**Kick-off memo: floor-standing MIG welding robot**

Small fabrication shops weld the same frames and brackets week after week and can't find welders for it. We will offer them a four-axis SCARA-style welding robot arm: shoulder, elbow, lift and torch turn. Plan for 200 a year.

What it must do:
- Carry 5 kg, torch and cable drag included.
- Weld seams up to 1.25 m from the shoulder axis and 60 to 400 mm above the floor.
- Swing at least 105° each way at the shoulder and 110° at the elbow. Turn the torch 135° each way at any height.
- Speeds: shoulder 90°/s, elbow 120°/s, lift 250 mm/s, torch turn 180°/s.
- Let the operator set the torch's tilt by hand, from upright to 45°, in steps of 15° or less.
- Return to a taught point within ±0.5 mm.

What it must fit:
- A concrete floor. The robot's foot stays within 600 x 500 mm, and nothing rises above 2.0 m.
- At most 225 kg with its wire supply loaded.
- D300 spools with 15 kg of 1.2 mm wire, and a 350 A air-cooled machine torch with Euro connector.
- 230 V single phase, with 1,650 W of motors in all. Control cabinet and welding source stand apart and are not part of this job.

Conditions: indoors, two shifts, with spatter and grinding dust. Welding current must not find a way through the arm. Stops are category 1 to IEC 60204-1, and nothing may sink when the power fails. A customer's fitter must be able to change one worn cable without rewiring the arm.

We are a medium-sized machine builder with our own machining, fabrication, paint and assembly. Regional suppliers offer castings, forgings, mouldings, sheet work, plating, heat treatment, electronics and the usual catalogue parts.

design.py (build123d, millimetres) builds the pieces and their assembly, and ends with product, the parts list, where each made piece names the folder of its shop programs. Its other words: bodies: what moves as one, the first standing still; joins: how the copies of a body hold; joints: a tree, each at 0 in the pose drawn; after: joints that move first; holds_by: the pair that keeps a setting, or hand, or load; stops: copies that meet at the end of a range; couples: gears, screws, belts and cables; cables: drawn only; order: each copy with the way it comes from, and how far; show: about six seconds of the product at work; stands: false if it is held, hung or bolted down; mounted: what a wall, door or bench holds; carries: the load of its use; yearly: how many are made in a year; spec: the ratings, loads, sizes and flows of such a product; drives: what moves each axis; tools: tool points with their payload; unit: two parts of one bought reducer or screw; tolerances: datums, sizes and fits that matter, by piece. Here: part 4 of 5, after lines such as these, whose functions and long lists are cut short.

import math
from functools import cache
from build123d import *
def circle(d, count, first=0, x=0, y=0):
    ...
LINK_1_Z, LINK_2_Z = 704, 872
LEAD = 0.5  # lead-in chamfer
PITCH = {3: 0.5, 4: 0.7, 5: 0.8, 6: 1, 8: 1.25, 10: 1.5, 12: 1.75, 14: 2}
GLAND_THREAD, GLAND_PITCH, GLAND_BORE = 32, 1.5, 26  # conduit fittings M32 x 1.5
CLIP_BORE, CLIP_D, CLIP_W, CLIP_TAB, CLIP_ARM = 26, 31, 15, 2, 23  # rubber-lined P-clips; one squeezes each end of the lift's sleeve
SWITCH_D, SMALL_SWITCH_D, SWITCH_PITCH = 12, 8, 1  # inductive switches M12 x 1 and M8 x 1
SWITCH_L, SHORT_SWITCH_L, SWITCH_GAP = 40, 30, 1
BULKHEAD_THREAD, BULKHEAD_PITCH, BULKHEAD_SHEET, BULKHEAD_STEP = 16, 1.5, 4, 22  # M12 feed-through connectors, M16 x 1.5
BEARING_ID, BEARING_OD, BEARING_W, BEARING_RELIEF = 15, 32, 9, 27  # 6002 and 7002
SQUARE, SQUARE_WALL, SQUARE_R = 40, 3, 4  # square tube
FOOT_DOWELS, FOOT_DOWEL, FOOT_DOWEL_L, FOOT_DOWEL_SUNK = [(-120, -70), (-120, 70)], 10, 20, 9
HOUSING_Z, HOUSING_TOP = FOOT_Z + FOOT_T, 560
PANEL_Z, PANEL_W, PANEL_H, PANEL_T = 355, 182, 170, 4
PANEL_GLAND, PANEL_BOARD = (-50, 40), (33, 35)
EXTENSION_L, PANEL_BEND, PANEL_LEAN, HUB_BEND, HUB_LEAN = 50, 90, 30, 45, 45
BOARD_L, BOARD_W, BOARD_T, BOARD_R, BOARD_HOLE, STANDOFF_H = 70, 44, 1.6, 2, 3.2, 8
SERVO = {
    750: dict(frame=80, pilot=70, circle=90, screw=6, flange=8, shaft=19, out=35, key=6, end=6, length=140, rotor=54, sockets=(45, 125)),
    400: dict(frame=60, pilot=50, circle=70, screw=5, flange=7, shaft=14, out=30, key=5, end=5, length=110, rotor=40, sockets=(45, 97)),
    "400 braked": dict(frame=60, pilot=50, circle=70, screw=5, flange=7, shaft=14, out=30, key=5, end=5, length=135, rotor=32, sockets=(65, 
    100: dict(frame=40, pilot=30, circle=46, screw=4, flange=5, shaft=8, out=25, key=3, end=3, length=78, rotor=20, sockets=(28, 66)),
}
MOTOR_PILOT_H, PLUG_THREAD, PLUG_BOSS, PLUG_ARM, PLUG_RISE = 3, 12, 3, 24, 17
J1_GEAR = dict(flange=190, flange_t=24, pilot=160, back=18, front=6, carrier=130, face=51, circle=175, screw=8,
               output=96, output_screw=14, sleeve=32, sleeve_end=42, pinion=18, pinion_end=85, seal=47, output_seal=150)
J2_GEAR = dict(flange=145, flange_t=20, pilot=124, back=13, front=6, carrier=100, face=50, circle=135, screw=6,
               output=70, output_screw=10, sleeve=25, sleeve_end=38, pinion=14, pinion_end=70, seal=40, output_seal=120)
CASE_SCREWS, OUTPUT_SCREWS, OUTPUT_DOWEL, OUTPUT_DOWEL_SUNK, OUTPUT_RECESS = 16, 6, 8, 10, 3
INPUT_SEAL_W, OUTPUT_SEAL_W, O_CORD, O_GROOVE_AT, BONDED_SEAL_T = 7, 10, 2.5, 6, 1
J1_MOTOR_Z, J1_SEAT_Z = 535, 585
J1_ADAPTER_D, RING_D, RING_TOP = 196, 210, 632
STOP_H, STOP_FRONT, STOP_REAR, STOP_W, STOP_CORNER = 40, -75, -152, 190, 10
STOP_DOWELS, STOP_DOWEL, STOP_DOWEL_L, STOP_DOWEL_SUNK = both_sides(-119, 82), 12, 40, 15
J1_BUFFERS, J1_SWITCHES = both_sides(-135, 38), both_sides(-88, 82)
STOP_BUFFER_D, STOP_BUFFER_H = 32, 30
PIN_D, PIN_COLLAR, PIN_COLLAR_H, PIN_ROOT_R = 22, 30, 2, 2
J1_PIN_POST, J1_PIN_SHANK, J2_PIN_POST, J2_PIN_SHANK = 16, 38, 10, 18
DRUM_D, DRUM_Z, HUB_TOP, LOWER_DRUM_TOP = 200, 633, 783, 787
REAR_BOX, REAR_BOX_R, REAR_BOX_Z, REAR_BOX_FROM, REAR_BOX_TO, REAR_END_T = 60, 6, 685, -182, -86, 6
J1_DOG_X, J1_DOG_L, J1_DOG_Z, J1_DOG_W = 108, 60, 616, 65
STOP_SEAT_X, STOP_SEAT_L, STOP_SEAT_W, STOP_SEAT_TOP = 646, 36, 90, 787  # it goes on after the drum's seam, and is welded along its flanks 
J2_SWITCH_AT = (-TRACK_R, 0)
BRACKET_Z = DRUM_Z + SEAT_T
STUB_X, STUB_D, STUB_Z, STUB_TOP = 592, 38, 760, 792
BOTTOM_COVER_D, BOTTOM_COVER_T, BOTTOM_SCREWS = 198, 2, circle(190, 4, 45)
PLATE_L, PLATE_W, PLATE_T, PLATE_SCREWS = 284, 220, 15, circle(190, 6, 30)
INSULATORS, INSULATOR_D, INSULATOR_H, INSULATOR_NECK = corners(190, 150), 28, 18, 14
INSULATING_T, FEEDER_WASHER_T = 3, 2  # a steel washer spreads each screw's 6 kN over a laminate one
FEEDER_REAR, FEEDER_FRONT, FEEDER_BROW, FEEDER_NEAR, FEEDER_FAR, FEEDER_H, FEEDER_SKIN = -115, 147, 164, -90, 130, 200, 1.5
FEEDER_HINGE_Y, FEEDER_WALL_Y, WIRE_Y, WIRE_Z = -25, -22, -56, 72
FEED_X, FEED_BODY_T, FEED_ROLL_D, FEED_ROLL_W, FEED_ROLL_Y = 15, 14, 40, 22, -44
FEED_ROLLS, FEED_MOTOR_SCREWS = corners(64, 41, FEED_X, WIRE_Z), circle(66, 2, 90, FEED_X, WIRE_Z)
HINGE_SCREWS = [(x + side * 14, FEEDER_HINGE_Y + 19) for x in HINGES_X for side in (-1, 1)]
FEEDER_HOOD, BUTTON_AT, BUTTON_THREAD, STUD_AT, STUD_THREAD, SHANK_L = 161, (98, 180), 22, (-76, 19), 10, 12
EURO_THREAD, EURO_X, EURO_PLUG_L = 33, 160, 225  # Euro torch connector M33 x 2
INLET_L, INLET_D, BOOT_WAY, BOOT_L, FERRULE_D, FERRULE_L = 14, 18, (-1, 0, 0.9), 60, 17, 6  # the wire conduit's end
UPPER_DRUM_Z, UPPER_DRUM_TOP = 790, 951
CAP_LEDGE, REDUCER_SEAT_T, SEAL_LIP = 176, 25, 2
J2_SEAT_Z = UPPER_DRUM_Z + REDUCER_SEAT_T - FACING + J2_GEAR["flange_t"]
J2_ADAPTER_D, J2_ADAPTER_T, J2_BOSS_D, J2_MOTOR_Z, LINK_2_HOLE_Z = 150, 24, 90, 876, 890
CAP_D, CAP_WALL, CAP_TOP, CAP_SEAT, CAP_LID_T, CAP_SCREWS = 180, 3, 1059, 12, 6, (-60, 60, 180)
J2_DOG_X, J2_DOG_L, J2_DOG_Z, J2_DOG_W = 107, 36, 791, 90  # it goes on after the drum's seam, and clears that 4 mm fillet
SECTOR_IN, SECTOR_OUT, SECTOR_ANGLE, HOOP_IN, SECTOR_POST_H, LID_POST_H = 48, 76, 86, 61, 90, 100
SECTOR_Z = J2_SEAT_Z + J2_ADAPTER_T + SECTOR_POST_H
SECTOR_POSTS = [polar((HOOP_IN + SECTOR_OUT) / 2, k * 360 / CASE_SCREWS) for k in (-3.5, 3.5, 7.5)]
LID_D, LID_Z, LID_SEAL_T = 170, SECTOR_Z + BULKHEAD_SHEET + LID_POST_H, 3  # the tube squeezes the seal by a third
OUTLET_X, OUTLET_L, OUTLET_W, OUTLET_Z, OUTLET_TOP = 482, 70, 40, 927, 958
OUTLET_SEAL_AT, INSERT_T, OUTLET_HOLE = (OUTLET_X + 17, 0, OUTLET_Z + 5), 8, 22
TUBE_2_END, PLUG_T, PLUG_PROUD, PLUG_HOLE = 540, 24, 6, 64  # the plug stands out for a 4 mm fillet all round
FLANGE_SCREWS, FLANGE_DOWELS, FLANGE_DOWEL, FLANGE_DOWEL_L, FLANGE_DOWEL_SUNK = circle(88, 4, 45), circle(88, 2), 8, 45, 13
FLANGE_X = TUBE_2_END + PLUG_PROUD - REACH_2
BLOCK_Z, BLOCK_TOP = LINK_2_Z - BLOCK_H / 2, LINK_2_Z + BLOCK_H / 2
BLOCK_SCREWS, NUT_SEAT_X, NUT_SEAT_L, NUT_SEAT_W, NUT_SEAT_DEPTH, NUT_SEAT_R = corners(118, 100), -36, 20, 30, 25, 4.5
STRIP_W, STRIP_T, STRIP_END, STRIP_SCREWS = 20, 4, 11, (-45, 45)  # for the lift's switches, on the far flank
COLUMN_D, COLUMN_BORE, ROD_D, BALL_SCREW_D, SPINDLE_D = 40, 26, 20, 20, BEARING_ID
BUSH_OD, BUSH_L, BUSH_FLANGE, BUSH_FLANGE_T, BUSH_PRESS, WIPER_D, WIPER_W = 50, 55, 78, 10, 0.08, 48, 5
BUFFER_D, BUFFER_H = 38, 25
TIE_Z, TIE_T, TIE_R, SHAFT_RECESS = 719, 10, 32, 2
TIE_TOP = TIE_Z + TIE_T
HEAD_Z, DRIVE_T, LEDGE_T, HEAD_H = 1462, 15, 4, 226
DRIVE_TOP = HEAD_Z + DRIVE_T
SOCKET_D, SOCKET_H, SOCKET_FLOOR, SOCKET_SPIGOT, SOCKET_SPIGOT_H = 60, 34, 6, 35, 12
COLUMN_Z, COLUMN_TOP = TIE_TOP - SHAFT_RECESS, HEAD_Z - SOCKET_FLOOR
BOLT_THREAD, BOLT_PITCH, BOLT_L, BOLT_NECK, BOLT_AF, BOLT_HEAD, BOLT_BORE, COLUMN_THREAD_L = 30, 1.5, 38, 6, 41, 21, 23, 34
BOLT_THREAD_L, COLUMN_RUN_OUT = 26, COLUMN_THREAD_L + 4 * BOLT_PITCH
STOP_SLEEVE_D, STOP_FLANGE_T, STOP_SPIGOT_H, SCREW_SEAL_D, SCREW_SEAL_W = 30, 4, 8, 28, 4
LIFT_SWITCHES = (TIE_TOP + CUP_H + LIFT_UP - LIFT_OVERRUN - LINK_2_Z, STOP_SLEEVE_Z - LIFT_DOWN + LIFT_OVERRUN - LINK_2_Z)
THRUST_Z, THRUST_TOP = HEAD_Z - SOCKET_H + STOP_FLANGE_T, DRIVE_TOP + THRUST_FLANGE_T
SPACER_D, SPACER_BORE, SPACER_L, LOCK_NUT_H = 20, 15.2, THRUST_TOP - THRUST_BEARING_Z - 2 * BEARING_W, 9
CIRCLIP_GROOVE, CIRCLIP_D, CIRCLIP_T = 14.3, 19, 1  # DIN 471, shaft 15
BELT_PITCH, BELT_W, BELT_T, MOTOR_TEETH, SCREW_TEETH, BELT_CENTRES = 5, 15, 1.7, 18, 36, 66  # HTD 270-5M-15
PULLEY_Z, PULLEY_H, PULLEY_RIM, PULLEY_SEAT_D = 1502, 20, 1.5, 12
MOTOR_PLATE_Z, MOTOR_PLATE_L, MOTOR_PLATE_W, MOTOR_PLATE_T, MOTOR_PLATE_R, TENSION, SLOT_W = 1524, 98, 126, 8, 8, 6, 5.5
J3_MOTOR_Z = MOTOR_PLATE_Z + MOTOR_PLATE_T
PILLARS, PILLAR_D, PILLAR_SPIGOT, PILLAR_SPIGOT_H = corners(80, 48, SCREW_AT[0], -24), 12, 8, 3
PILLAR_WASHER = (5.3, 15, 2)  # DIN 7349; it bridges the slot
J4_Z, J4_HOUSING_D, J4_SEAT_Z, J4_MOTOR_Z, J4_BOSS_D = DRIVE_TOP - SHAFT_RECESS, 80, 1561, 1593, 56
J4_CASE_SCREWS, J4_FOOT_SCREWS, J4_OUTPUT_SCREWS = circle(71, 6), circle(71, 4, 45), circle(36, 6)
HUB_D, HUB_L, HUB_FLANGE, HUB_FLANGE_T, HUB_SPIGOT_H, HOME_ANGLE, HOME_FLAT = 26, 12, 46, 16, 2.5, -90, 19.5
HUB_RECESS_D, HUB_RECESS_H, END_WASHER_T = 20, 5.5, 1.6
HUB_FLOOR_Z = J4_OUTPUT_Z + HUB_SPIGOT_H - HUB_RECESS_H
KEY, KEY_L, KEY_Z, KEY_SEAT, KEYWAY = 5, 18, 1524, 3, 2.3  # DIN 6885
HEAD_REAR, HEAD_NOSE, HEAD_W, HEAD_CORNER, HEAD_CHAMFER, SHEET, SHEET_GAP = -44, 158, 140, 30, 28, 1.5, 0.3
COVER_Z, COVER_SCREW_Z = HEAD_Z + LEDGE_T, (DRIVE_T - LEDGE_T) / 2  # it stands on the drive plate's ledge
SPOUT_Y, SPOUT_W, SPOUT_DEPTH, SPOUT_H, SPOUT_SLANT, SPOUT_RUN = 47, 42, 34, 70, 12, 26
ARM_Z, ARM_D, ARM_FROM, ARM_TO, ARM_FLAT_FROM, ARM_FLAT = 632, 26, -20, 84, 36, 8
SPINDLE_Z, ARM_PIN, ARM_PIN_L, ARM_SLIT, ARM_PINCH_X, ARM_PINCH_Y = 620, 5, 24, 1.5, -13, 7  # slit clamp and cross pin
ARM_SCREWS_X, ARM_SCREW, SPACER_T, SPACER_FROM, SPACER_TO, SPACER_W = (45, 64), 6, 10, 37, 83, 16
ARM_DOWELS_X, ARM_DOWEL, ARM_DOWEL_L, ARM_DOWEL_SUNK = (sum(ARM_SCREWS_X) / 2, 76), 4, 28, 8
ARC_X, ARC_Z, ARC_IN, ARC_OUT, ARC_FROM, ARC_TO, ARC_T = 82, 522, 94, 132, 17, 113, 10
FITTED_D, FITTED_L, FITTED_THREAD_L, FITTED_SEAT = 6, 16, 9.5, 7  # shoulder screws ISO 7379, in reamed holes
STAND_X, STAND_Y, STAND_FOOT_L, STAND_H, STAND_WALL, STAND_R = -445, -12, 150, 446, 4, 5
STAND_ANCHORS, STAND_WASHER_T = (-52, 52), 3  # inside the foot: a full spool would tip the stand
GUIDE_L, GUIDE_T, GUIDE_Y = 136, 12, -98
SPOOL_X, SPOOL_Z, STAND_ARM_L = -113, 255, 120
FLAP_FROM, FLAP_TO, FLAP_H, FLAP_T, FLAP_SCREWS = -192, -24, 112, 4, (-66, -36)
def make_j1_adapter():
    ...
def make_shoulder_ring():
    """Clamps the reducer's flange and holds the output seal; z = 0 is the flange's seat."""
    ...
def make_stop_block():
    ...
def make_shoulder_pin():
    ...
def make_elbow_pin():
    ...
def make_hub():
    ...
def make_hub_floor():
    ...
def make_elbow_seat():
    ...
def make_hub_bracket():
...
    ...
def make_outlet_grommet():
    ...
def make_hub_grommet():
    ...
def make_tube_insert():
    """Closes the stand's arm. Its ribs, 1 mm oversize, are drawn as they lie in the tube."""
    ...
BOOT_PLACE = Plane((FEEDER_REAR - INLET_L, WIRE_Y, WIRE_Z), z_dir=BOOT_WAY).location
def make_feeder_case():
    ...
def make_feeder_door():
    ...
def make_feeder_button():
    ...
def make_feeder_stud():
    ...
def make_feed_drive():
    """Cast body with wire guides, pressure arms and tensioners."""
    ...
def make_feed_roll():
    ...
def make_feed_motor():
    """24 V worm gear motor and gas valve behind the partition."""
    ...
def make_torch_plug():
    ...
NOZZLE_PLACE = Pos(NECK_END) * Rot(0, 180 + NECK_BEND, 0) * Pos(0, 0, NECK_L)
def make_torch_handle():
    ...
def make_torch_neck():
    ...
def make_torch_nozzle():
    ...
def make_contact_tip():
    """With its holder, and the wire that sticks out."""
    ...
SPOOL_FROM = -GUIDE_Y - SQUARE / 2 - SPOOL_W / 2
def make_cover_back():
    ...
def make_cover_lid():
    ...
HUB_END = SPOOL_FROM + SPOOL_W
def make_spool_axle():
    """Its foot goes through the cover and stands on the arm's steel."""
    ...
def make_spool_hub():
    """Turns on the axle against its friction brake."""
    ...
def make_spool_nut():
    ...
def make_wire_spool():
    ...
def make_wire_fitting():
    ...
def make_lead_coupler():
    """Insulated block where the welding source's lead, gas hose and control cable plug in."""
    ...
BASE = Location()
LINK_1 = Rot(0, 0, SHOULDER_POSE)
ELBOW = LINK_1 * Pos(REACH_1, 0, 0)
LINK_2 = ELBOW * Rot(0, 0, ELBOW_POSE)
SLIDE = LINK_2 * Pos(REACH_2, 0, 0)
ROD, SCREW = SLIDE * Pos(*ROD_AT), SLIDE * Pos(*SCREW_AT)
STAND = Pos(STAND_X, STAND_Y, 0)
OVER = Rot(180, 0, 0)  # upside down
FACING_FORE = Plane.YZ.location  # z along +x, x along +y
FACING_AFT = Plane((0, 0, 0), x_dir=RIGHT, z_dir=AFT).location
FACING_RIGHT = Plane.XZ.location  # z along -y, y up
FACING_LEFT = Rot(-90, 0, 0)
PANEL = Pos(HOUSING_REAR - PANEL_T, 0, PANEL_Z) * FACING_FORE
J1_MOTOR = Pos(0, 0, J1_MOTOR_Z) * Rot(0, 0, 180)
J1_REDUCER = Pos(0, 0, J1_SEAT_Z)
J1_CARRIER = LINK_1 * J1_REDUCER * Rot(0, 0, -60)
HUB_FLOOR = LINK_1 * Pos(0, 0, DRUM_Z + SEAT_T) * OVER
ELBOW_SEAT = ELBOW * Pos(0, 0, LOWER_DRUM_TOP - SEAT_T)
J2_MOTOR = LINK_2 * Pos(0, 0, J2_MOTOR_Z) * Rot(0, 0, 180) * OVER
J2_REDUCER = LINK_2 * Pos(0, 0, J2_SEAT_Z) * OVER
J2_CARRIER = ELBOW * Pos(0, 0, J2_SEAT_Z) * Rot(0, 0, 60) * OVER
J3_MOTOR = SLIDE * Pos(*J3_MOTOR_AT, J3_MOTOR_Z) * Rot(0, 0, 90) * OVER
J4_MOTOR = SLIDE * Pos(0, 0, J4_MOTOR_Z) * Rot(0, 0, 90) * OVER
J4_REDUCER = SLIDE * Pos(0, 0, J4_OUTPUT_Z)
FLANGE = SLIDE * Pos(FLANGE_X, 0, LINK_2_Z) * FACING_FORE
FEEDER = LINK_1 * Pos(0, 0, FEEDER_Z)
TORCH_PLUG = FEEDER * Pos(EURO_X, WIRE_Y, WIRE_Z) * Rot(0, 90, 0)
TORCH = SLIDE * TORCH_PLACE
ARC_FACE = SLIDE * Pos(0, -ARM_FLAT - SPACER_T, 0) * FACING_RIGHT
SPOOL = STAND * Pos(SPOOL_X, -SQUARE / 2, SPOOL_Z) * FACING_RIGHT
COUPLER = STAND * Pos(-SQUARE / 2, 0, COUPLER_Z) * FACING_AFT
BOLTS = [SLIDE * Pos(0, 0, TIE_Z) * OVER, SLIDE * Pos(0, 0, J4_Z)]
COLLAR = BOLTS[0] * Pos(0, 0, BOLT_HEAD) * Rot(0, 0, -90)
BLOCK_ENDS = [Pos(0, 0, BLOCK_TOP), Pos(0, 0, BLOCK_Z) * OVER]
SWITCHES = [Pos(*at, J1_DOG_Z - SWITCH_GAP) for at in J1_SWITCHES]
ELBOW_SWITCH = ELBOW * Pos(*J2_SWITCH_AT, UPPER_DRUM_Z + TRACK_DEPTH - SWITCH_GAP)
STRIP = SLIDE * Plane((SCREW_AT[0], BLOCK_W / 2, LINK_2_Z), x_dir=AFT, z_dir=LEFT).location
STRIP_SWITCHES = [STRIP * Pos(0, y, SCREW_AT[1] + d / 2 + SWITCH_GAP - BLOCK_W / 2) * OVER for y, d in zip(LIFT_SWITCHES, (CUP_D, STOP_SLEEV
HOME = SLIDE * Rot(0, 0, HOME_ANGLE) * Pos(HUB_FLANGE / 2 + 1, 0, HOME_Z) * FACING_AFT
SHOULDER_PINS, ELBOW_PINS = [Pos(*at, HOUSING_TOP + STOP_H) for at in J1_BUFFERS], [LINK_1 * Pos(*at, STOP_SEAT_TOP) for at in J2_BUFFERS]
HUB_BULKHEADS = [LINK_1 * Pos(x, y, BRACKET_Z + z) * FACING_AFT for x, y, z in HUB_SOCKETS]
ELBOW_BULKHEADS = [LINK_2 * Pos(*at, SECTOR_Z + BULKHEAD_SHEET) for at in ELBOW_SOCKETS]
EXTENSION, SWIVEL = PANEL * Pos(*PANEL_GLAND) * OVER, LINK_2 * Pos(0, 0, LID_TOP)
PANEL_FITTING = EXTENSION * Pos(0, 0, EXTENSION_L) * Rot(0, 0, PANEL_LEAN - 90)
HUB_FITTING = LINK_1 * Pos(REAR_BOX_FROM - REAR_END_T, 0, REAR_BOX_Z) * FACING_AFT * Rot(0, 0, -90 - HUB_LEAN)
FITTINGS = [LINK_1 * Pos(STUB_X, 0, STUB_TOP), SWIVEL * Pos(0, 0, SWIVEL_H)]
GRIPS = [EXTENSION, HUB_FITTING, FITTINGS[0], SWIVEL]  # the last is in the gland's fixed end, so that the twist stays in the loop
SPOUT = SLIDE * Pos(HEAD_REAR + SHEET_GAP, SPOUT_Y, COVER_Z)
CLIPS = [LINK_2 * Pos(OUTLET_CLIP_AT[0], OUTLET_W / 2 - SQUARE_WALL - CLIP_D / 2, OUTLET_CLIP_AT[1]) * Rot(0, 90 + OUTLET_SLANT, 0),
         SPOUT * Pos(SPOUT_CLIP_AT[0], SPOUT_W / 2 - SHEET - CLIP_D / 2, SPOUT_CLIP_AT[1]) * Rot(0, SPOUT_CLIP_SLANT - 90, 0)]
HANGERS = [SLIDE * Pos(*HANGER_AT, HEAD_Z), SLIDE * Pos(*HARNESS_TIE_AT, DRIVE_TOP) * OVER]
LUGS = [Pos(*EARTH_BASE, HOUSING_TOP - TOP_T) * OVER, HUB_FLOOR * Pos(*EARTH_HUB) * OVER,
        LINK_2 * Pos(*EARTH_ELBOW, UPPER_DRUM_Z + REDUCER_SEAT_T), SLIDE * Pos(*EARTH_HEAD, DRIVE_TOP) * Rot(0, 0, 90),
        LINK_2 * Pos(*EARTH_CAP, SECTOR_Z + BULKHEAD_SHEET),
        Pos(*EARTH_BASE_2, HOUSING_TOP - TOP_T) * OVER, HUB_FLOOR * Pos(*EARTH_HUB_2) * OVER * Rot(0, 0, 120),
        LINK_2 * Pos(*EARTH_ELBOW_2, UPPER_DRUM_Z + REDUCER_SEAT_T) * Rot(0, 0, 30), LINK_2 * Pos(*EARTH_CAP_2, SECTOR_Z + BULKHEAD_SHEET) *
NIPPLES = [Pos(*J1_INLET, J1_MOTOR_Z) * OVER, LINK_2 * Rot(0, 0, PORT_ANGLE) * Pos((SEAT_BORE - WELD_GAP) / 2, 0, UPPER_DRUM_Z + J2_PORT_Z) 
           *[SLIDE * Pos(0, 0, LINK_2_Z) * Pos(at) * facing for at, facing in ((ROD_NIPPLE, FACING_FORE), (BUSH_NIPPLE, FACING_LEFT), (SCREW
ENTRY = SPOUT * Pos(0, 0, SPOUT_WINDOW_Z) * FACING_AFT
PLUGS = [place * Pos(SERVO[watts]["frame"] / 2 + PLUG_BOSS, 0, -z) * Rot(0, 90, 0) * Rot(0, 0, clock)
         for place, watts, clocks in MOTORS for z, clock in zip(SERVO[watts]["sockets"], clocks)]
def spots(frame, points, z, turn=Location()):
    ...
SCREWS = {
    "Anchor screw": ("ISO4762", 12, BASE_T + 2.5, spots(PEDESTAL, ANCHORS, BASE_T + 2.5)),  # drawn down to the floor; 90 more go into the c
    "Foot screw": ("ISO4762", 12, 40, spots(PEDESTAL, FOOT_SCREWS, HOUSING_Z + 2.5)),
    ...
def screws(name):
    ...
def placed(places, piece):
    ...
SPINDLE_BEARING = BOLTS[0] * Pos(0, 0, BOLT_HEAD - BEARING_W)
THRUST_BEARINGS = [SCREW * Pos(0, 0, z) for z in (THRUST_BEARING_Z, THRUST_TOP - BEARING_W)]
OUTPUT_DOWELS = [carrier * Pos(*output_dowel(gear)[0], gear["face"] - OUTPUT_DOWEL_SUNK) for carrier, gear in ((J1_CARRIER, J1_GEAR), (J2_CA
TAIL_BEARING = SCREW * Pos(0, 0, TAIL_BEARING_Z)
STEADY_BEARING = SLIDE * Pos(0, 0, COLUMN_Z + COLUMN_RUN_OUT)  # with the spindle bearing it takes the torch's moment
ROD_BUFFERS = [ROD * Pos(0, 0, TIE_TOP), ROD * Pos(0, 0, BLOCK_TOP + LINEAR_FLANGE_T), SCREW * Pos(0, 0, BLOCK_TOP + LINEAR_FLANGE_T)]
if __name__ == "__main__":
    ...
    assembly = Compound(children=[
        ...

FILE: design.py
        EXTENSION * make_fitting_extension(),  # Fitting extension-1
        PANEL_FITTING * make_angled_fitting(PANEL_BEND),  # Panel fitting-1
        HUB_FITTING * make_angled_fitting(HUB_BEND),  # Hub fitting-1
        *placed(FITTINGS, make_conduit_fitting()),  # Conduit fitting
        *placed([grip * Pos(0, 0, -FITTING_THREAD_L) for grip in GRIPS], make_cable_grip()),  # Cable grip
        *placed(HUB_BULKHEADS + ELBOW_BULKHEADS, make_bulkhead_connector()),  # Bulkhead connector
        PANEL * Pos(*PANEL_GLAND, PANEL_T) * make_nut(GLAND_THREAD, 41, 5),  # Fitting nut-1
        *placed(PLUGS, make_motor_plug()),  # Motor plug
        *placed(LUGS, make_earth_lug()),  # Earth lug
        *screws("Earth screw"),  # Earth screw

        Pos(0, 0, J1_MOTOR_Z) * make_j1_adapter(),  # J1 adapter-1
        J1_MOTOR * make_servo(750),  # J1 motor-1
        J1_MOTOR * make_servo_shaft(750),  # J1 rotor-1
        *screws("J1 motor screw"),  # J1 motor screw
        J1_MOTOR * make_input_gear(J1_GEAR, 750),  # J1 input gear-1
        J1_MOTOR * Pos(0, 0, J1_GEAR["pinion_end"]) * make_ring(6.7, 11, BONDED_SEAL_T),  # J1 gear seal-1
        *screws("J1 gear screw"),  # J1 gear screw
        J1_REDUCER * Pos(0, 0, -J1_GEAR["back"] - 2 - INPUT_SEAL_W) * make_lip_seal(J1_GEAR["sleeve"], J1_GEAR["seal"], INPUT_SEAL_W),  # J1 input seal-1
        J1_REDUCER * make_reducer_case(J1_GEAR),  # J1 reducer case-1
        J1_CARRIER * make_reducer_carrier(J1_GEAR, J1_SEAT_Z - J1_MOTOR_Z),  # J1 reducer carrier-1
        J1_REDUCER * Pos(0, 0, -O_GROOVE_AT) * make_o_ring(o_ring_bore(J1_GEAR)),  # J1 O-ring-1
        J1_REDUCER * make_shoulder_ring(),  # Shoulder ring-1
        Pos(0, 0, RING_TOP) * OVER * make_lip_seal(J1_GEAR["carrier"], J1_GEAR["output_seal"], OUTPUT_SEAL_W),  # J1 output seal-1
        *screws("J1 case screw"),  # J1 case screw
        *placed(spots(BASE, STOP_DOWELS, HOUSING_TOP - STOP_DOWEL_SUNK), make_dowel(STOP_DOWEL, STOP_DOWEL_L)),  # Stop dowel
        Pos(0, 0, HOUSING_TOP) * make_stop_block(),  # Stop block-1
        *screws("Stop block screw"),  # Stop block screw
        *placed(SHOULDER_PINS, make_shoulder_pin()),  # Shoulder pin
        *placed(ELBOW_PINS, make_elbow_pin()),  # Elbow pin
        *placed([pin * Pos(0, 0, PIN_COLLAR_H) for pin in SHOULDER_PINS], make_ring(J1_PIN_POST + 0.1, STOP_BUFFER_D, STOP_BUFFER_H, PIN_ROOT_R)),  # Stop buffer
        *placed([pin * Pos(0, 0, PIN_COLLAR_H) for pin in ELBOW_PINS], make_ring(J2_PIN_POST + 0.1, STOP_BUFFER_D, STOP_BUFFER_H, PIN_ROOT_R)),  # Elbow buffer
        *placed(SWITCHES, make_switch(SWITCH_D, SWITCH_L)),  # Limit switch
        *placed(spots(BASE, J1_SWITCHES, HOUSING_TOP + STOP_H), make_nut(SWITCH_D, 18, 6)),  # Limit switch nut
        *screws("Vent plug"),  # Vent plug

        LINK_1 * Pos(0, 0, DRUM_Z) * make_hub(),  # Hub-1
        HUB_FLOOR * make_hub_floor(),  # Hub floor-1
        LINK_1 * Pos(0, 0, LINK_1_Z) * make_link_1_tube(),  # Link 1 tube-1
        ELBOW * Pos(0, 0, DRUM_Z + BOTTOM_COVER_T) * make_lower_drum(),  # Lower drum-1
        ELBOW_SEAT * make_elbow_seat(),  # Elbow seat-1
        LINK_1 * Pos(REAR_BOX_FROM, 0, REAR_BOX_Z) * make_rear_box(),  # Rear box-1
        LINK_1 * Pos(REAR_BOX_FROM, 0, REAR_BOX_Z) * FACING_AFT * make_rear_box_end(),  # Rear box end-1
        LINK_1 * Pos(J1_DOG_X, 0, J1_DOG_Z) * make_j1_dog(),  # J1 dog-1
        LINK_1 * Pos(STOP_SEAT_X, 0, STOP_SEAT_TOP) * OVER * make_stop_seat(),  # Stop seat-1
        LINK_1 * Pos(STUB_X, 0, STUB_Z) * make_conduit_stub(),  # Conduit stub-1
        LINK_1 * Pos(STUB_X, 0, STUB_Z) * make_stub_grommet(),  # Stub grommet-1
        LINK_1 * Pos(REAR_BOX_TO - INSERT_T / 2, 0, REAR_BOX_Z) * FACING_FORE * make_hub_grommet(),  # Hub grommet-1
        *placed(OUTPUT_DOWELS, make_dowel(OUTPUT_DOWEL, 2 * OUTPUT_DOWEL_SUNK)),  # Output dowel
        *screws("J1 output screw"),  # J1 output screw
        LINK_1 * Pos(0, 0, BRACKET_Z) * make_hub_bracket(),  # Hub bracket-1
        *screws("Bracket screw"),  # Bracket screw
        ELBOW * Pos(0, 0, DRUM_Z) * make_bottom_cover(),  # Bottom cover-1
        *screws("Bottom cover screw"),  # Bottom cover screw

        LINK_1 * Pos(0, 0, HUB_TOP) * make_feeder_plate(),  # Feeder plate-1
        *screws("Feeder plate screw"),  # Feeder plate screw
        *placed(spots(LINK_1, INSULATORS, HUB_TOP + PLATE_T), make_feeder_insulator()),  # Feeder insulator
        *placed(spots(LINK_1, INSULATORS, HUB_TOP - INSULATING_T), make_ring(8.4, INSULATOR_D, INSULATING_T)),  # Insulating washer
        *placed(spots(LINK_1, INSULATORS, HUB_TOP - INSULATING_T - FEEDER_WASHER_T), make_ring(8.4, 24, FEEDER_WASHER_T)),  # Feeder washer
        *screws("Feeder screw"),  # Feeder screw
        FEEDER * make_feeder_case(),  # Feeder case-1
        FEEDER * BOOT_PLACE * Pos(0, 0, BOOT_L) * make_ring(14, FERRULE_D, FERRULE_L, LEAD),  # Inlet ferrule-1
        FEEDER * make_feeder_door(),  # Feeder door-1
        *screws("Hinge screw"),  # Hinge screw
        FEEDER * make_feed_drive(),  # Feed drive-1
        *placed([FEEDER * Pos(x, FEED_ROLL_Y, z) * FACING_RIGHT for x, z in FEED_ROLLS], make_feed_roll()),  # Feed roll
        *screws("Feed roll screw"),  # Feed roll screw
        *screws("Feed motor screw"),  # Feed motor screw
        FEEDER * make_feed_motor(),  # Feed motor-1
        FEEDER * Pos(FEEDER_HOOD, *BUTTON_AT) * FACING_FORE * make_feeder_button(),  # Feeder button-1
        FEEDER * Pos(FEEDER_FRONT, *STUD_AT) * FACING_FORE * make_feeder_stud(),  # Feeder stud-1
        TORCH_PLUG * make_torch_plug(),  # Torch plug-1

        LINK_2 * Pos(0, 0, UPPER_DRUM_Z) * make_upper_drum(),  # Upper drum-1
        LINK_2 * Pos(0, 0, UPPER_DRUM_Z) * make_reducer_seat(),  # Reducer seat-1
        LINK_2 * Pos(0, 0, LINK_2_Z) * make_link_2_tube(),  # Link 2 tube-1
        LINK_2 * Pos(J2_DOG_X, 0, J2_DOG_Z) * make_j2_dog(),  # J2 dog-1
        LINK_2 * Pos(OUTLET_X, 0, OUTLET_Z) * make_outlet_box(),  # Outlet box-1
        LINK_2 * Pos(OUTLET_SEAL_AT) * make_outlet_grommet(),  # Outlet grommet-1
        LINK_2 * Pos(OUTLET_X - (OUTLET_L - SQUARE_WALL) / 2, 0, OUTLET_TOP) * make_edge_guard(SQUARE_WALL, OUTLET_W - 2 * REAR_BOX_R),  # Outlet guard-1
        *placed(CLIPS, make_sleeve_clip()),  # Sleeve clip
        *screws("Clip screw"),  # Clip screw
        *placed([clip * Pos(CLIP_ARM, CLIP_D / 2 - CLIP_TAB, 0) * FACING_RIGHT for clip in CLIPS], make_nylon_nut()),  # Clip nut
        FLANGE * Pos(0, 0, -PLUG_T) * make_tube_plug(),  # Tube plug-1
        LINK_2 * Pos(0, 0, UPPER_DRUM_Z + SEAL_LIP) * make_lip_seal(J2_GEAR["carrier"], J2_GEAR["output_seal"], OUTPUT_SEAL_W),  # J2 output seal-1
        J2_REDUCER * make_reducer_case(J2_GEAR),  # J2 reducer case-1
        J2_CARRIER * make_reducer_carrier(J2_GEAR, J2_MOTOR_Z - J2_SEAT_Z),  # J2 reducer carrier-1
        J2_REDUCER * Pos(0, 0, -O_GROOVE_AT) * make_o_ring(o_ring_bore(J2_GEAR)),  # J2 O-ring-1
        J2_MOTOR * make_j2_adapter(),  # J2 adapter-1
        J2_REDUCER * Pos(0, 0, -J2_GEAR["back"] - 2 - INPUT_SEAL_W) * make_lip_seal(J2_GEAR["sleeve"], J2_GEAR["seal"], INPUT_SEAL_W),  # J2 input seal-1
        J2_MOTOR * make_servo(400),  # J2 motor-1
        J2_MOTOR * make_servo_shaft(400),  # J2 rotor-1
        J2_MOTOR * make_input_gear(J2_GEAR, 400),  # J2 input gear-1
        J2_MOTOR * Pos(0, 0, J2_GEAR["pinion_end"]) * make_ring(5.7, 10, BONDED_SEAL_T),  # J2 gear seal-1
        *screws("J2 gear screw"),  # J2 gear screw
        *screws("J2 motor screw"),  # J2 motor screw
        *screws("J2 case screw"),  # J2 case screw
        *screws("J2 output screw"),  # J2 output screw
        ELBOW_SWITCH * make_switch(SMALL_SWITCH_D, SWITCH_L),  # Elbow switch-1
        ELBOW_SEAT * Pos(*J2_SWITCH_AT) * OVER * make_nut(SMALL_SWITCH_D, 13, 4),  # Elbow switch nut-1
        *placed(spots(LINK_2, SECTOR_POSTS, SECTOR_Z - SECTOR_POST_H), make_standoff(5, 8, SECTOR_POST_H, 10)),  # Bracket post
        LINK_2 * Pos(0, 0, SECTOR_Z) * make_elbow_bracket(),  # Elbow bracket-1

        LINK_2 * Pos(0, 0, UPPER_DRUM_TOP - CAP_SEAT) * make_cap_tube(),  # Cap tube-1
        *placed(spots(LINK_2, SECTOR_POSTS, LID_Z - LID_POST_H), make_standoff(5, 8, LID_POST_H, 10)),  # Lid post
        LINK_2 * Pos(0, 0, LID_Z) * make_cap_lid(),  # Cap lid-1
        LINK_2 * Pos(0, 0, LID_Z) * make_ring(LID_D, LID_D + 2 * LID_SEAL_T, CAP_LID_T, LEAD),  # Lid seal-1
        *screws("Lid screw"),  # Lid screw
        *screws("Cap set screw"),  # Cap set screw
        SWIVEL * make_swivel_gland(),  # Swivel gland-1

        *placed(spots(FLANGE, FLANGE_DOWELS, -FLANGE_DOWEL_SUNK), make_dowel(FLANGE_DOWEL, FLANGE_DOWEL_L)),  # Flange dowel
        FLANGE * make_end_flange(),  # End flange-1
        *screws("Flange screw"),  # Flange screw
        SLIDE * Pos(0, 0, LINK_2_Z) * make_slide_block(),  # Slide block-1
        *screws("Block screw"),  # Block screw
        *placed(spots(FLANGE, BLOCK_SCREWS, NUT_SEAT_X - FLANGE_X), make_nut(8, 13, 6.8)),  # Block nut
        *placed(NIPPLES, make_grease_nipple()),  # Grease nipple
        *screws("Nose screw"),  # Nose screw
        STRIP * make_switch_strip(),  # Switch strip-1
        *screws("Strip screw"),  # Strip screw
        *placed(STRIP_SWITCHES, make_switch(SMALL_SWITCH_D, SHORT_SWITCH_L)),  # Lift switch
        *placed(spots(STRIP, [(0, y) for y in LIFT_SWITCHES], STRIP_T), make_nut(SMALL_SWITCH_D, 13, 4)),  # Lift switch nut
        *placed([SLIDE * end for end in BLOCK_ENDS], make_column_bush()),  # Column bush
        *placed([SLIDE * end * Pos(0, 0, BUSH_FLANGE_T - WIPER_W) for end in BLOCK_ENDS], make_lip_seal(COLUMN_D, WIPER_D, WIPER_W)),  # Column wiper
        *placed([ROD * end for end in BLOCK_ENDS], make_linear_bearing()),  # Linear bearing
        *screws("Linear bearing screw"),  # Linear bearing screw
        SCREW * Pos(0, 0, BLOCK_TOP) * make_screw_cap(),  # Screw cap-1
        *screws("Screw cap screw"),  # Screw cap screw
        SCREW * Pos(0, 0, BLOCK_Z) * make_ball_nut(),  # Ball nut-1
        *screws("Ball nut screw"),  # Ball nut screw
        *placed(ROD_BUFFERS, make_ring(ROD_D + 2, BUFFER_D, BUFFER_H, 1)),  # Lift buffer

        SLIDE * Pos(0, 0, COLUMN_Z) * make_column(),  # Column-1
        ROD * Pos(0, 0, COLUMN_Z) * make_guide_rod(),  # Guide rod-1
        SLIDE * Pos(0, 0, TIE_Z) * make_tie_plate(),  # Tie plate-1
        SLIDE * Pos(0, 0, HEAD_Z - SOCKET_H) * make_column_socket(),  # Column socket-1
        SLIDE * Pos(0, 0, HEAD_Z) * make_drive_plate(),  # Drive plate-1
        *placed(BOLTS, make_column_bolt()),  # Column bolt
        ROD * Pos(0, 0, TIE_Z - 2.5) * make_ring(10.5, 30, 2.5),  # Rod washer-1
        *screws("Rod bottom bolt"),  # Rod bottom bolt
        *screws("Rod top screw"),  # Rod top screw
        SCREW * Pos(0, 0, TIE_Z) * make_ball_screw(),  # Ball screw-1
        SCREW * Pos(0, 0, TIE_TOP) * make_tail_cup(),  # Tail cup-1
        *screws("Tail cup screw"),  # Tail cup screw
        TAIL_BEARING * make_bearing_inner(),  # Tail bearing inner-1
        TAIL_BEARING * make_bearing_outer(),  # Tail bearing outer-1
        TAIL_BEARING * Pos(0, 0, -CIRCLIP_T) * make_circlip(),  # Circlip-1
        SCREW * Pos(0, 0, THRUST_Z) * make_thrust_housing(),  # Thrust housing-1
        *screws("Thrust housing screw"),  # Thrust housing screw
        SCREW * Pos(0, 0, THRUST_Z) * make_stop_sleeve(),  # Stop sleeve-1
        SCREW * Pos(0, 0, THRUST_Z + STOP_SPIGOT_H - SCREW_SEAL_W) * make_lip_seal(BALL_SCREW_D, SCREW_SEAL_D, SCREW_SEAL_W),  # Screw seal-1
        *placed(THRUST_BEARINGS, make_bearing_inner()),  # Thrust bearing inner
        *placed(THRUST_BEARINGS, make_bearing_outer()),  # Thrust bearing outer
        THRUST_BEARINGS[0] * Pos(0, 0, BEARING_W) * make_bearing_spacer(),  # Bearing spacer-1
        SCREW * Pos(0, 0, THRUST_TOP) * make_lock_nut(),  # Lock nut-1
        SCREW * Pos(PULLEY_SEAT_D / 2 - 2.5, 0, PULLEY_Z + PULLEY_H / 2) * make_key(4, 14),  # Pulley key-1
        SCREW * Pos(0, 0, PULLEY_Z) * make_pulley(SCREW_TEETH, PULLEY_SEAT_D, 4),  # Screw pulley-1
        J3_MOTOR * Pos(0, 0, J3_MOTOR_Z - PULLEY_Z - PULLEY_H) * make_pulley(MOTOR_TEETH, SERVO[400]["shaft"], SERVO[400]["key"]),  # Motor pulley-1
        *screws("Pulley set screw"),  # Pulley set screw
        SCREW * Pos(0, 0, PULLEY_Z + (PULLEY_H - BELT_W) / 2) * make_belt(),  # Belt-1
        *placed(spots(SLIDE, PILLARS, DRIVE_TOP), make_motor_pillar()),  # Motor pillar
        SLIDE * Pos(0, 0, MOTOR_PLATE_Z) * make_motor_plate(),  # Motor plate-1
        *placed(spots(SLIDE, PILLARS, J3_MOTOR_Z), make_ring(*PILLAR_WASHER)),  # Pillar washer
        *screws("Pillar screw"),  # Pillar screw
        *screws("Jack screw"),  # Jack screw
        J3_MOTOR * make_servo("400 braked"),  # J3 motor-1
        J3_MOTOR * make_servo_shaft("400 braked"),  # J3 rotor-1
        *screws("J3 motor screw"),  # J3 motor screw

        SLIDE * Pos(0, 0, J4_Z) * make_j4_housing(),  # J4 housing-1
        *screws("J4 housing screw"),  # J4 housing screw
        J4_REDUCER * make_circular_spline(),  # Circular spline-1
        J4_REDUCER * make_flexspline(),  # Flexspline-1
        J4_MOTOR * make_wave_generator(),  # Wave generator-1
        *screws("J4 gear screw"),  # J4 gear screw
        J4_MOTOR * Rot(0, 0, 90) * make_j4_adapter(),  # J4 adapter-1
        *screws("J4 case screw"),  # J4 case screw
        J4_MOTOR * make_servo(100),  # J4 motor-1
        J4_MOTOR * make_servo_shaft(100),  # J4 rotor-1
        *screws("J4 motor screw"),  # J4 motor screw
        J4_REDUCER * make_drive_hub(),  # Drive hub-1
        *screws("J4 output screw"),  # J4 output screw
        HOME * make_switch(SMALL_SWITCH_D, SHORT_SWITCH_L),  # Home switch-1
        HOME * Pos(0, 0, HUB_FLANGE / 2 + 1 - HOME_SEAT_R) * OVER * make_nut(SMALL_SWITCH_D, 13, 4),  # Home switch nut-1
        SLIDE * Pos(0, 0, SPINDLE_Z) * make_spindle(),  # Spindle-1
        SLIDE * Pos(SPINDLE_D / 2 - KEY_SEAT, 0, KEY_Z) * make_key(KEY, KEY_L),  # Spindle key-1
        SLIDE * Pos(0, 0, HUB_FLOOR_Z) * make_ring(6.4, 18, END_WASHER_T),  # Spindle washer-1
        *screws("Spindle screw"),  # Spindle screw
        SPINDLE_BEARING * make_bearing_inner(),  # Spindle bearing inner-1
        SPINDLE_BEARING * make_bearing_outer(),  # Spindle bearing outer-1
        STEADY_BEARING * make_steady_inner(),  # Steady bearing inner-1
        STEADY_BEARING * make_steady_outer(),  # Steady bearing outer-1
        COLLAR * make_spindle_collar(),  # Spindle collar-1
        *screws("Collar set screw"),  # Collar set screw
        SLIDE * Pos(0, 0, COVER_Z) * make_head_wrap(),  # Head wrap-1
        SLIDE * Pos(0, 0, COVER_Z) * make_head_roof(),  # Head roof-1
        ENTRY * Pos(0, 0, -SHEET) * make_entry_plate(),  # Entry plate-1
        SPOUT * make_cable_spout(),  # Cable spout-1
        SPOUT * Pos(SHEET / 2 - SPOUT_DEPTH, 0, SPOUT_H) * make_edge_guard(SHEET, SPOUT_W - 4 * SHEET),  # Spout guard-1
        *screws("Entry screw"),  # Entry screw
        *screws("Head cover screw"),  # Head cover screw
        ENTRY * make_entry_grommet(),  # Entry grommet-1
        *placed(HANGERS, make_cable_hanger()),  # Cable hanger
        *screws("Hanger screw"),  # Hanger screw

        SLIDE * Pos(0, 0, ARM_Z) * make_torch_arm(),  # Torch arm-1
        SLIDE * Pos(0, -ARM_PIN_L / 2, ARM_Z) * FACING_LEFT * make_dowel(ARM_PIN, ARM_PIN_L),  # Arm pin-1
        *screws("Arm screw"),  # Arm screw
        *placed(spots(ARC_FACE, [(x, ARM_Z) for x in ARM_DOWELS_X], -SPACER_T - ARM_DOWEL_SUNK), make_dowel(ARM_DOWEL, ARM_DOWEL_L)),  # Arc dowel
        ARC_FACE * Pos(0, ARM_Z, -SPACER_T) * make_arc_spacer(),  # Arc spacer-1
        ARC_FACE * Pos(ARC_X, ARC_Z) * make_arc_plate(),  # Arc plate-1
        *screws("Arc screw"),  # Arc screw
        TORCH * make_torch_clamp(),  # Torch clamp-1
        *placed(spots(ARC_FACE, CLAMP_SCREWS, ARC_T), make_shoulder_screw()),  # Clamp screw
        TORCH * make_torch_sleeve(),  # Torch sleeve-1
        *screws("Pinch screw"),  # Pinch screw
        TORCH * make_torch_handle(),  # Torch handle-1
        TORCH * make_torch_neck(),  # Torch neck-1
        TORCH * NOZZLE_PLACE * make_torch_nozzle(),  # Torch nozzle-1
        TORCH * NOZZLE_PLACE * make_contact_tip(),  # Contact tip-1

        STAND * Pos(0, 0, SQUARE / 2) * make_stand_foot(),  # Stand foot-1
        STAND * Pos(0, 0, SQUARE) * make_stand_post(),  # Stand post-1
        STAND * Pos(0, 0, SPOOL_Z) * make_stand_arm(),  # Stand arm-1
        STAND * Pos(-SQUARE / 2 - STAND_ARM_L, 0, SPOOL_Z) * FACING_AFT * make_tube_insert(),  # Tube insert-1
        STAND * Pos(0, 0, STAND_H) * make_guide_arm(),  # Guide arm-1
        STAND * Pos(-SQUARE / 2 - FLAP_T, 0, 0) * FACING_FORE * make_stand_flap(),  # Stand flap-1
        *screws("Flap screw"),  # Flap screw
        *placed(spots(STAND, [(0, y) for y in STAND_ANCHORS], STAND_WALL), make_square_washer()),  # Stand washer
        *screws("Stand anchor"),  # Stand anchor
        STAND * Pos(0, GUIDE_Y, STAND_H + GUIDE_T) * make_wire_fitting(),  # Wire fitting-1
        COUPLER * make_lead_coupler(),  # Lead coupler-1
        *screws("Coupler screw"),  # Coupler screw
        SPOOL * make_cover_back(),  # Spool cover back-1
        SPOOL * make_cover_lid(),  # Spool cover lid-1
        SPOOL * make_spool_axle(),  # Spool axle-1
        SPOOL * make_spool_hub(),  # Spool hub-1
        SPOOL * Pos(0, 0, HUB_END) * make_spool_nut(),  # Spool nut-1
        SPOOL * Pos(0, 0, SPOOL_FROM) * make_wire_spool(),  # Wire spool-1
        *screws("Axle screw"),  # Axle screw
    ])


# ======== The product
YEARLY, PAYLOAD = 200, 5
ORANGE, STEEL, DARK, ALUMINIUM = "#e2691a paint", "zinc steel", "blackened steel", "aluminium"
S235, S355, C45, AL6061, DC01 = "mild steel S235", "structural steel S355", "steel C45", "aluminium 6061-T6", "steel DC01"
SHAFTING = "hardened shaft steel"


def spot(frame, *point):
    return [round(v, 2) for v in (frame * Pos(*point)).position]


def aim(frame, *way):
    return [round(v, 5) for v in ((frame * Pos(*way)).position - frame.position).normalized()]


def thread(male, d, pitch, start, end):
    return {"male": male, "d": d, "pitch": pitch, "from": list(start), "to": list(end)}


def tappings(points, z0, z1, d):
    return [thread(False, d, PITCH[d], (x, y, z0), (x, y, z1)) for x, y in points]


def side_tappings(points, y, depth, d):
    return [thread(False, d, PITCH[d], (x, y, z), (x, y + depth, z)) for x, z in points]


def axial(male, d, pitch, z0, z1):
    return [thread(male, d, pitch, (0, 0, z0), (0, 0, z1))]


def bought(name, finish, grams=None, material=None, threads=None, **more):
    given = {"bought": name, "finish": finish, "grams": grams, "material": material, "threads": threads, **more}
    return {key: value for key, value in given.items() if value is not None}


def servo_pieces(axis, watts, rating, grams):
    m, name = SERVO[watts], f"AC servo motor {rating} 3000 rpm 230 V with thermal switch and multi-turn absolute encoder"
    x = m["frame"] / 2 + PLUG_BOSS
    sockets = [thread(True, PLUG_THREAD, 1, (x, 0, -z), (x + 7, 0, -z)) for z in m["sockets"]]
    return {f"{axis} motor": bought(name, "black paint", round(0.75 * grams), "aluminium", sockets),
            f"{axis} rotor": bought(name, "steel", round(0.25 * grams), "steel", tappings([(0, 0)], m["out"], m["out"] - 2.5 * m["end"] - 3, m["end"]))}


def cycloidal_pieces(axis, gear, name, grams):
    threads = tappings(circle(gear["output"], OUTPUT_SCREWS), gear["face"], gear["face"] - 24, gear["output_screw"])
    return {f"{axis} reducer case": bought(name, DARK, round(0.35 * grams), "steel"),
            f"{axis} reducer carrier": bought(name, "steel", round(0.62 * grams), "steel", threads),
            f"{axis} input gear": bought(name, "steel", round(0.03 * grams), "steel"),
            f"{axis} input seal": bought(f"rotary shaft lip seal {gear['sleeve']}x{gear['seal']}x{INPUT_SEAL_W}", "black rubber", 12, "rubber NBR"),
            f"{axis} output seal": bought(f"rotary shaft lip seal {gear['carrier']}x{gear['output_seal']}x{OUTPUT_SEAL_W}", "black rubber", 70, "rubber NBR"),
            f"{axis} O-ring": {"bought": f"ORING {o_ring_bore(gear)}x{O_CORD}", "material": "rubber NBR"}}


MADE = [
    (S235, ORANGE, "Base plate, Post, Brace, Pedestal top, Housing foot, Housing wall, Housing back, Housing top, Connector panel"),
    (S355, ORANGE, "Hub, Hub floor, Link 1 tube, Lower drum, Elbow seat, Upper drum, Reducer seat, Link 2 tube, Tube plug, Stop seat"),
    (S235, ORANGE, "Rear box, Rear box end, J1 dog, J2 dog, Conduit stub, Bottom cover, Outlet box, Cap tube, Cap lid"),
    (S235, ORANGE, "Stand foot, Stand post, Stand arm, Guide arm"),
    (DC01, ORANGE, "Head wrap, Head roof, Entry plate, Cable spout, Floor cover"),
    (S235, STEEL, "Hub bracket, Elbow bracket, Switch strip"),
    ("alloy steel 42CrMo4", DARK, "Shoulder pin, Elbow pin"),
    (S235, "black paint", "Stand flap"),
    (S355, "#55575c paint", "Stop block"),
    (AL6061, "#66686d paint", "J1 adapter"),
    (C45, STEEL, "Column bolt, Spindle collar, Thrust housing, Stop sleeve"),
    (C45, DARK, "Shoulder ring, Screw cap, Drive hub, Bearing spacer"),
    (C45, "brass plated steel", "Column socket, Tail cup"),
    (SHAFTING, "chrome", "Column, Guide rod"),
    (C45, "chrome", "Spindle"),
    (AL6061, ALUMINIUM, "Feeder plate, J2 adapter, End flange, Slide block, Tie plate, Drive plate, Motor plate, Motor pillar"),
    (AL6061, ALUMINIUM, "J4 housing, J4 adapter, Torch arm, Arc spacer, Arc plate, Torch clamp"),
    ("phosphor bronze", "bronze", "Column bush"),
    ("acetal (POM)", "white plastic", "Feeder insulator"),
    ("phenolic laminate", "brown plastic", "Torch sleeve"),
    ("FR4", "green plastic", "Base board, Head board"),
]
pieces = {name: {"folder": name.lower().replace(" ", "_"), "material": material, "finish": finish}
          for material, finish, names in MADE for name in names.split(", ")}
pieces["Column"]["threads"] = [*axial(False, BOLT_THREAD, BOLT_PITCH, 0, COLUMN_THREAD_L),
                               *axial(False, BOLT_THREAD, BOLT_PITCH, COLUMN_TOP - COLUMN_Z, COLUMN_TOP - COLUMN_Z - COLUMN_THREAD_L)]
pieces["Column bolt"]["threads"] = axial(True, BOLT_THREAD, BOLT_PITCH, BOLT_THREAD_L - BOLT_L, -BOLT_L)
pieces.update({name: {"bought": f"{standard} M{d}x{length}", "finish": DARK if standard == "ISO4762" else STEEL}
               for name, (standard, d, length, _) in SCREWS.items()})
pieces["Ball nut screw"]["finish"] = DARK
STRAIN_WAVE, BALL_SCREW = "strain wave reducer unit size 17, 50:1", "ball screw 20 x 10 with nut, ends machined"
FEEDER_UNIT, TORCH_UNIT = "four-roll robot wire feeder 24 V 80 W with gas valve", "air-cooled MIG machine torch 350 A, 35 degree neck"
CONNECTOR, SPOOL_COVER, SPOOL_HUB = "industrial connector size 24B, modular, 16 A 400 V", "cover for D300 wire spools", "spool hub 50 with friction brake"
pieces.update({
    **servo_pieces("J1", 750, "750 W 2.39 N m, high inertia 2.6 kg cm2,", 2900), **servo_pieces("J2", 400, "400 W 1.27 N m, high inertia 0.65 kg cm2,", 1300),
    **servo_pieces("J3", "400 braked", "400 W 1.27 N m with 24 V holding brake,", 1700), **servo_pieces("J4", 100, "100 W 0.32 N m", 500),
    **cycloidal_pieces("J1", J1_GEAR, "cycloidal reducer size 40E, 153:1, with main bearings", 9300),
    **cycloidal_pieces("J2", J2_GEAR, "cycloidal reducer size 20E, 141:1, with main bearings", 4700),
    "J1 gear seal": bought("bonded seal washer M6", STEEL, None, "steel"), "J2 gear seal": bought("bonded seal washer M5", STEEL, None, "steel"),
    "Circular spline": bought(STRAIN_WAVE, "steel", 400, "steel"),
    "Flexspline": bought(STRAIN_WAVE, "steel", 210, "steel", tappings(J4_OUTPUT_SCREWS, 0, 10, 4)),
    "Wave generator": bought(STRAIN_WAVE, "steel", 70, "steel"),
    "Ball screw": bought(BALL_SCREW, "steel", 1750, "steel", axial(True, BEARING_ID, 1, PULLEY_Z - TIE_Z, THRUST_TOP - 1 - TIE_Z)),
    "Ball nut": bought(BALL_SCREW, DARK, 380, "steel"),
    "Lock nut": bought("lock nut KMK 2 M15x1 with locking insert", "steel", 17, "steel", axial(False, BEARING_ID, 1, 0, LOCK_NUT_H)),
    "Linear bearing": bought("flanged linear ball bearing LMF20UU", DARK, 180, "steel"),
    "Column wiper": bought(f"metal-cased rod wiper {COLUMN_D}x{WIPER_D}x{WIPER_W}", "black rubber", 4, "rubber NBR"),
    "Lift buffer": bought(f"polyurethane buffer ring {BUFFER_D}x{BUFFER_H}, 90 Shore A", "#96702f plastic", 22, "TPU"),
    **{name: bought(f"polyurethane buffer sleeve {post}x{STOP_BUFFER_D}x{STOP_BUFFER_H}, 90 Shore A", "#9a8450 plastic", grams, "TPU")
       for name, post, grams in (("Stop buffer", J1_PIN_POST, 21), ("Elbow buffer", J2_PIN_POST, 26))},
    "Stop dowel": bought(f"hardened dowel pin ISO 8734 {STOP_DOWEL} m6 x {STOP_DOWEL_L}", "steel", None, "hardened steel"),
    "Pillar washer": bought("thick washer DIN 7349 M5", STEEL, None, "steel"),
    "Screw seal": bought(f"rotary shaft lip seal {BALL_SCREW_D}x{SCREW_SEAL_D}x{SCREW_SEAL_W}", "black rubber", 2, "rubber NBR"),
    "Screw pulley": bought("timing pulley HTD 5M, 36 teeth, one flange, bore 12", ALUMINIUM, 120, "aluminium",
                           [thread(False, 4, PITCH[4], (-PULLEY_SEAT_D / 2, 0, PULLEY_H / 2), (-pulley_d(SCREW_TEETH) / 2, 0, PULLEY_H / 2))]),
    "Motor pulley": bought("timing pulley HTD 5M, 18 teeth, one flange, bore 14", "steel", 60, "steel",
                           [thread(False, 4, PITCH[4], (-SERVO[400]["shaft"] / 2, 0, PULLEY_H / 2), (-pulley_d(MOTOR_TEETH) / 2, 0, PULLEY_H / 2))]),
    "Belt": bought("timing belt HTD 270-5M-15", "black rubber", 16, "rubber CR"),
    "Pulley key": bought("parallel key DIN 6885 4x4x14", "steel", 2, "steel"),
    "Spindle key": bought("parallel key DIN 6885 5x5x18", "steel", 3, "steel"),
    **{f"{use} bearing {ring}": {"bought": "BEARING 6002"} for use in ("Spindle", "Tail") for ring in ("inner", "outer")},
    **{f"Steady bearing {ring}": bought("deep groove ball bearing 6902-2RS", "steel", grams, "steel") for ring, grams in (("inner", 5), ("outer", 11))},
    **{f"Thrust bearing {ring}": bought("sealed angular contact ball bearing 7002-2RS, matched back to back", "steel", grams, "steel")
       for ring, grams in (("inner", 10), ("outer", 20))},
    "Anchor washer": {"bought": "ISO7089 M12"}, "Foot washer": {"bought": "ISO7089 M12"},
    "Rod washer": bought("large washer ISO 7093 M10", STEEL, 12, "steel"),
    "Circlip": bought("circlip DIN 471 15x1", DARK, 1, "spring steel", flexible=True),
    "Insulating washer": bought(f"insulating washer 8.4x{INSULATOR_D}x{INSULATING_T} of fabric laminate", "brown plastic", 2, "phenolic laminate"),
    "Feeder washer": bought("large washer ISO 7093 M8", STEEL, 6, "steel"), "Spindle washer": bought("large washer ISO 7093 M6", STEEL, 3, "steel"),
    "Clamp screw": bought(f"shoulder screw ISO 7379 {FITTED_D}x{FITTED_L}", DARK, None, "steel", axial(True, 5, PITCH[5], -FITTED_L, -FITTED_L - FITTED_THREAD_L)),
    "Arm pin": {"bought": f"ISO2338 {ARM_PIN}x{ARM_PIN_L}"}, "Arc dowel": {"bought": f"ISO2338 {ARM_DOWEL}x{ARM_DOWEL_L}"},
    "Block nut": {"bought": "ISO4032 M8", "finish": DARK},
    "Foot dowel": {"bought": f"ISO2338 {FOOT_DOWEL}x{FOOT_DOWEL_L}"}, "Output dowel": {"bought": f"ISO2338 {OUTPUT_DOWEL}x{2 * OUTPUT_DOWEL_SUNK}"},
    "Flange dowel": {"bought": f"ISO2338 {FLANGE_DOWEL}x{FLANGE_DOWEL_L}"},
    "Standoff": bought("hexagon standoff M3x8, male and female", "brass", 2, "brass", [*axial(True, 3, PITCH[3], 0, -4), *axial(False, 3, PITCH[3], STANDOFF_H, STANDOFF_H - 6)]),
    **{name: bought(f"hexagon standoff M5x{height}, male and female", STEEL, None, "steel",
                    [*axial(True, 5, PITCH[5], 0, -10), *axial(False, 5, PITCH[5], height, height - 10)])
       for name, height in (("Bracket post", SECTOR_POST_H), ("Lid post", LID_POST_H))},
    "Lid seal": bought(f"self-adhesive sponge rubber strip {CAP_LID_T}x{LID_SEAL_T}", "black rubber", 4, "EPDM foam"),
    "Sleeve clip": bought(f"rubber-lined steel P-clip DIN 3016, {CLIP_BORE}x{CLIP_W}", "black rubber", 16, "steel"),
    "Clip nut": {"bought": "ISO7040 M5"},
    **{f"{use} guard": bought(f"edge protector for walls of {wall:g} mm", "black rubber", None, "rubber EPDM") for use, wall in (("Outlet", SQUARE_WALL), ("Spout", SHEET))},
    "Grease nipple": bought("grease nipple DIN 3405 M6", STEEL, 2, "steel", axial(True, 6, PITCH[6], 0, -6)),
    **{name: bought(f"inductive proximity switch M{d}x1, 24 V PNP, normally {state}", "nickel", grams, "brass", axial(True, d, SWITCH_PITCH, 0, -length))
       for name, d, length, state, grams in (("Limit switch", SWITCH_D, SWITCH_L, "closed", 25), ("Elbow switch", SMALL_SWITCH_D, SWITCH_L, "open", 14),
                                             ("Lift switch", SMALL_SWITCH_D, SHORT_SWITCH_L, "closed", 12), ("Home switch", SMALL_SWITCH_D, SHORT_SWITCH_L, "open", 12))},
    "Limit switch nut": {"bought": "ISO4035 M12x1"},
    **{f"{use} switch nut": {"bought": "ISO4035 M8x1"} for use in ("Elbow", "Lift", "Home")},
    "Motor plug": bought("angled keyed plug M12, 630 V 16 A power, power and brake, or 8-pole signal insert", "black plastic", 25, "PA6-GF30", axial(False, PLUG_THREAD, 1, 0, 8)),
    "Bulkhead connector": bought("keyed M12 feed-through connector with two straight plugs, 630 V power or signal insert", "black plastic", 40, "PA6-GF30",
                                 axial(True, BULKHEAD_THREAD, BULKHEAD_PITCH, 0, -8)),
    "Cable grip": bought("split strain relief sleeve 22 x 26 for a conduit fitting", "black rubber", None, "rubber EPDM"),
    "Conduit fitting": bought("fitting M32x1.5 for corrugated conduit 34", "black plastic", 30, "PA6", axial(True, GLAND_THREAD, GLAND_PITCH, 0, -FITTING_THREAD_L)),
    **{name: bought(f"split {angle} degree fitting M32x1.5 for corrugated conduit 34, set round by its nut", "black plastic", grams, "PA6",
                    axial(True, GLAND_THREAD, GLAND_PITCH, 0, -FITTING_THREAD_L))
       for name, angle, grams in (("Panel fitting", PANEL_BEND, 60), ("Hub fitting", HUB_BEND, 45))},

    "Fitting extension": bought(f"thread extension M32x1.5 x {EXTENSION_L}", "nickel", None, "brass", [
        *axial(True, GLAND_THREAD, GLAND_PITCH, 0, -FITTING_THREAD_L), *axial(False, GLAND_THREAD, GLAND_PITCH, EXTENSION_L, EXTENSION_L - FITTING_THREAD_L - 2)]),
    "Fitting nut": bought("lock nut M32x1.5", "black plastic", None, "PA6", axial(False, GLAND_THREAD, GLAND_PITCH, 0, 5)),
    "Earth lug": bought("toothed ring terminal M5 for one wire of 1.5 mm2", "nickel", None, "copper"),
    "Swivel gland": bought("swivel conduit gland M32x1.5", ALUMINIUM, 150, "aluminium", [*axial(True, GLAND_THREAD, GLAND_PITCH, 0, -FITTING_THREAD_L),
                                                                                        *axial(False, GLAND_THREAD, GLAND_PITCH, SWIVEL_H, SWIVEL_H - FITTING_THREAD_L - 2)]),
    "Base socket": bought(CONNECTOR, "#6f7076 paint", 330, "aluminium"), "Base hood": bought(CONNECTOR, "#6f7076 paint", 260, "aluminium"),
    "Stub grommet": bought("sleeve grommet 26 x 30.5", "black rubber", 5, "rubber CR"),
    "Entry grommet": bought("split membrane grommet for six cables", "black rubber", 8, "rubber EPDM"),
    "Outlet grommet": bought("split sealing insert 64 x 34 for a harness and two leads", "black rubber", None, "rubber EPDM"),
    "Hub grommet": bought("split sealing insert 54 x 54 for a harness", "black rubber", None, "rubber EPDM"),
    "Tube insert": bought("ribbed insert for square tube 40 x 4", "black plastic", None, "LDPE"),
    "Cable hanger": bought("screw mount with cable tie", "white plastic", 3, "PA6"),
    "Feeder case": bought(FEEDER_UNIT, "black paint", 2600, "steel", [
        *tappings(INSULATORS, 0, 12, 8), *tappings(HINGE_SCREWS, FEEDER_H, FEEDER_H - 9, 4),
        thread(True, EURO_THREAD, 2, (EURO_X, WIRE_Y, WIRE_Z), (EURO_X + 12, WIRE_Y, WIRE_Z)),
        thread(False, BUTTON_THREAD, 1.5, (FEEDER_HOOD, *BUTTON_AT), (FEEDER_FRONT, *BUTTON_AT)),
        thread(False, STUD_THREAD, PITCH[STUD_THREAD], (FEEDER_FRONT, *STUD_AT), (FEEDER_FRONT - SHANK_L, *STUD_AT))]),
    "Inlet ferrule": bought(FEEDER_UNIT, "nickel", None, "brass"),
    "Feeder door": bought(FEEDER_UNIT, "black paint", 600, "steel"), "Feed roll": bought(FEEDER_UNIT, "steel", 120, "steel"),
    "Feed drive": bought(FEEDER_UNIT, ALUMINIUM, 700, "aluminium", side_tappings(FEED_ROLLS, FEED_ROLL_Y - FEED_ROLL_W, 16, 8)),
    "Feed motor": bought(FEEDER_UNIT, STEEL, 1500, "steel", side_tappings(FEED_MOTOR_SCREWS, FEEDER_WALL_Y + FEEDER_SKIN, 13, 6)),
    "Feeder button": bought(FEEDER_UNIT, "#7a1420 plastic", 15, "ABS", axial(True, BUTTON_THREAD, 1.5, 0, -SHANK_L)),
    "Feeder stud": bought(FEEDER_UNIT, STEEL, 25, "steel", axial(True, STUD_THREAD, PITCH[STUD_THREAD], 0, -SHANK_L)),
    "Anchor screw": bought("concrete floor anchor M12", DARK, None, "steel"),
    "Stand anchor": bought("concrete floor anchor M8", STEEL, None, "steel"),
    "Stand washer": bought("square washer DIN 436 for M8", STEEL, None, "steel"),
    "Torch plug": bought("Euro torch connector with ball joint and spring cable support", "black plastic", 450, "PA6-GF30", axial(False, EURO_THREAD, 2, 0, 14)),
    "Torch handle": bought(TORCH_UNIT, "black plastic", 320, "PA6-GF30"), "Torch neck": bought(TORCH_UNIT, "brass", 230, "brass"),
    "Torch nozzle": bought(TORCH_UNIT, DARK, 45, "copper"), "Contact tip": bought(TORCH_UNIT, "copper", 40, "copper"),
    "Wire fitting": bought("wire conduit quick fitting M12 with insulating liner", "nickel", 30, "brass", axial(True, 12, PITCH[12], 0, -GUIDE_T - 10)),
    "Lead coupler": bought("panel coupler for welding lead 350 A, gas hose and feeder control", "black plastic", 160, "PA6-GF30"),
    "Spool cover back": bought(SPOOL_COVER, "black plastic", 380, "PP"), "Spool cover lid": bought(SPOOL_COVER, "black plastic", 480, "PP"),
    "Spool axle": bought(SPOOL_HUB, STEEL, 350, "steel", tappings([(0, 0)], 0, 26, 10)),
    "Spool hub": bought(SPOOL_HUB, "black plastic", 200, "PA6-GF30"), "Spool nut": bought(SPOOL_HUB, "black plastic", 40, "PA6-GF30"),
    "Wire spool": bought("spool D300 with 15 kg of welding wire 1.2", "copper", 15700, "steel", prop=True),
})

COUNT = {name: len(kind[-1]) for name, kind in SCREWS.items()}
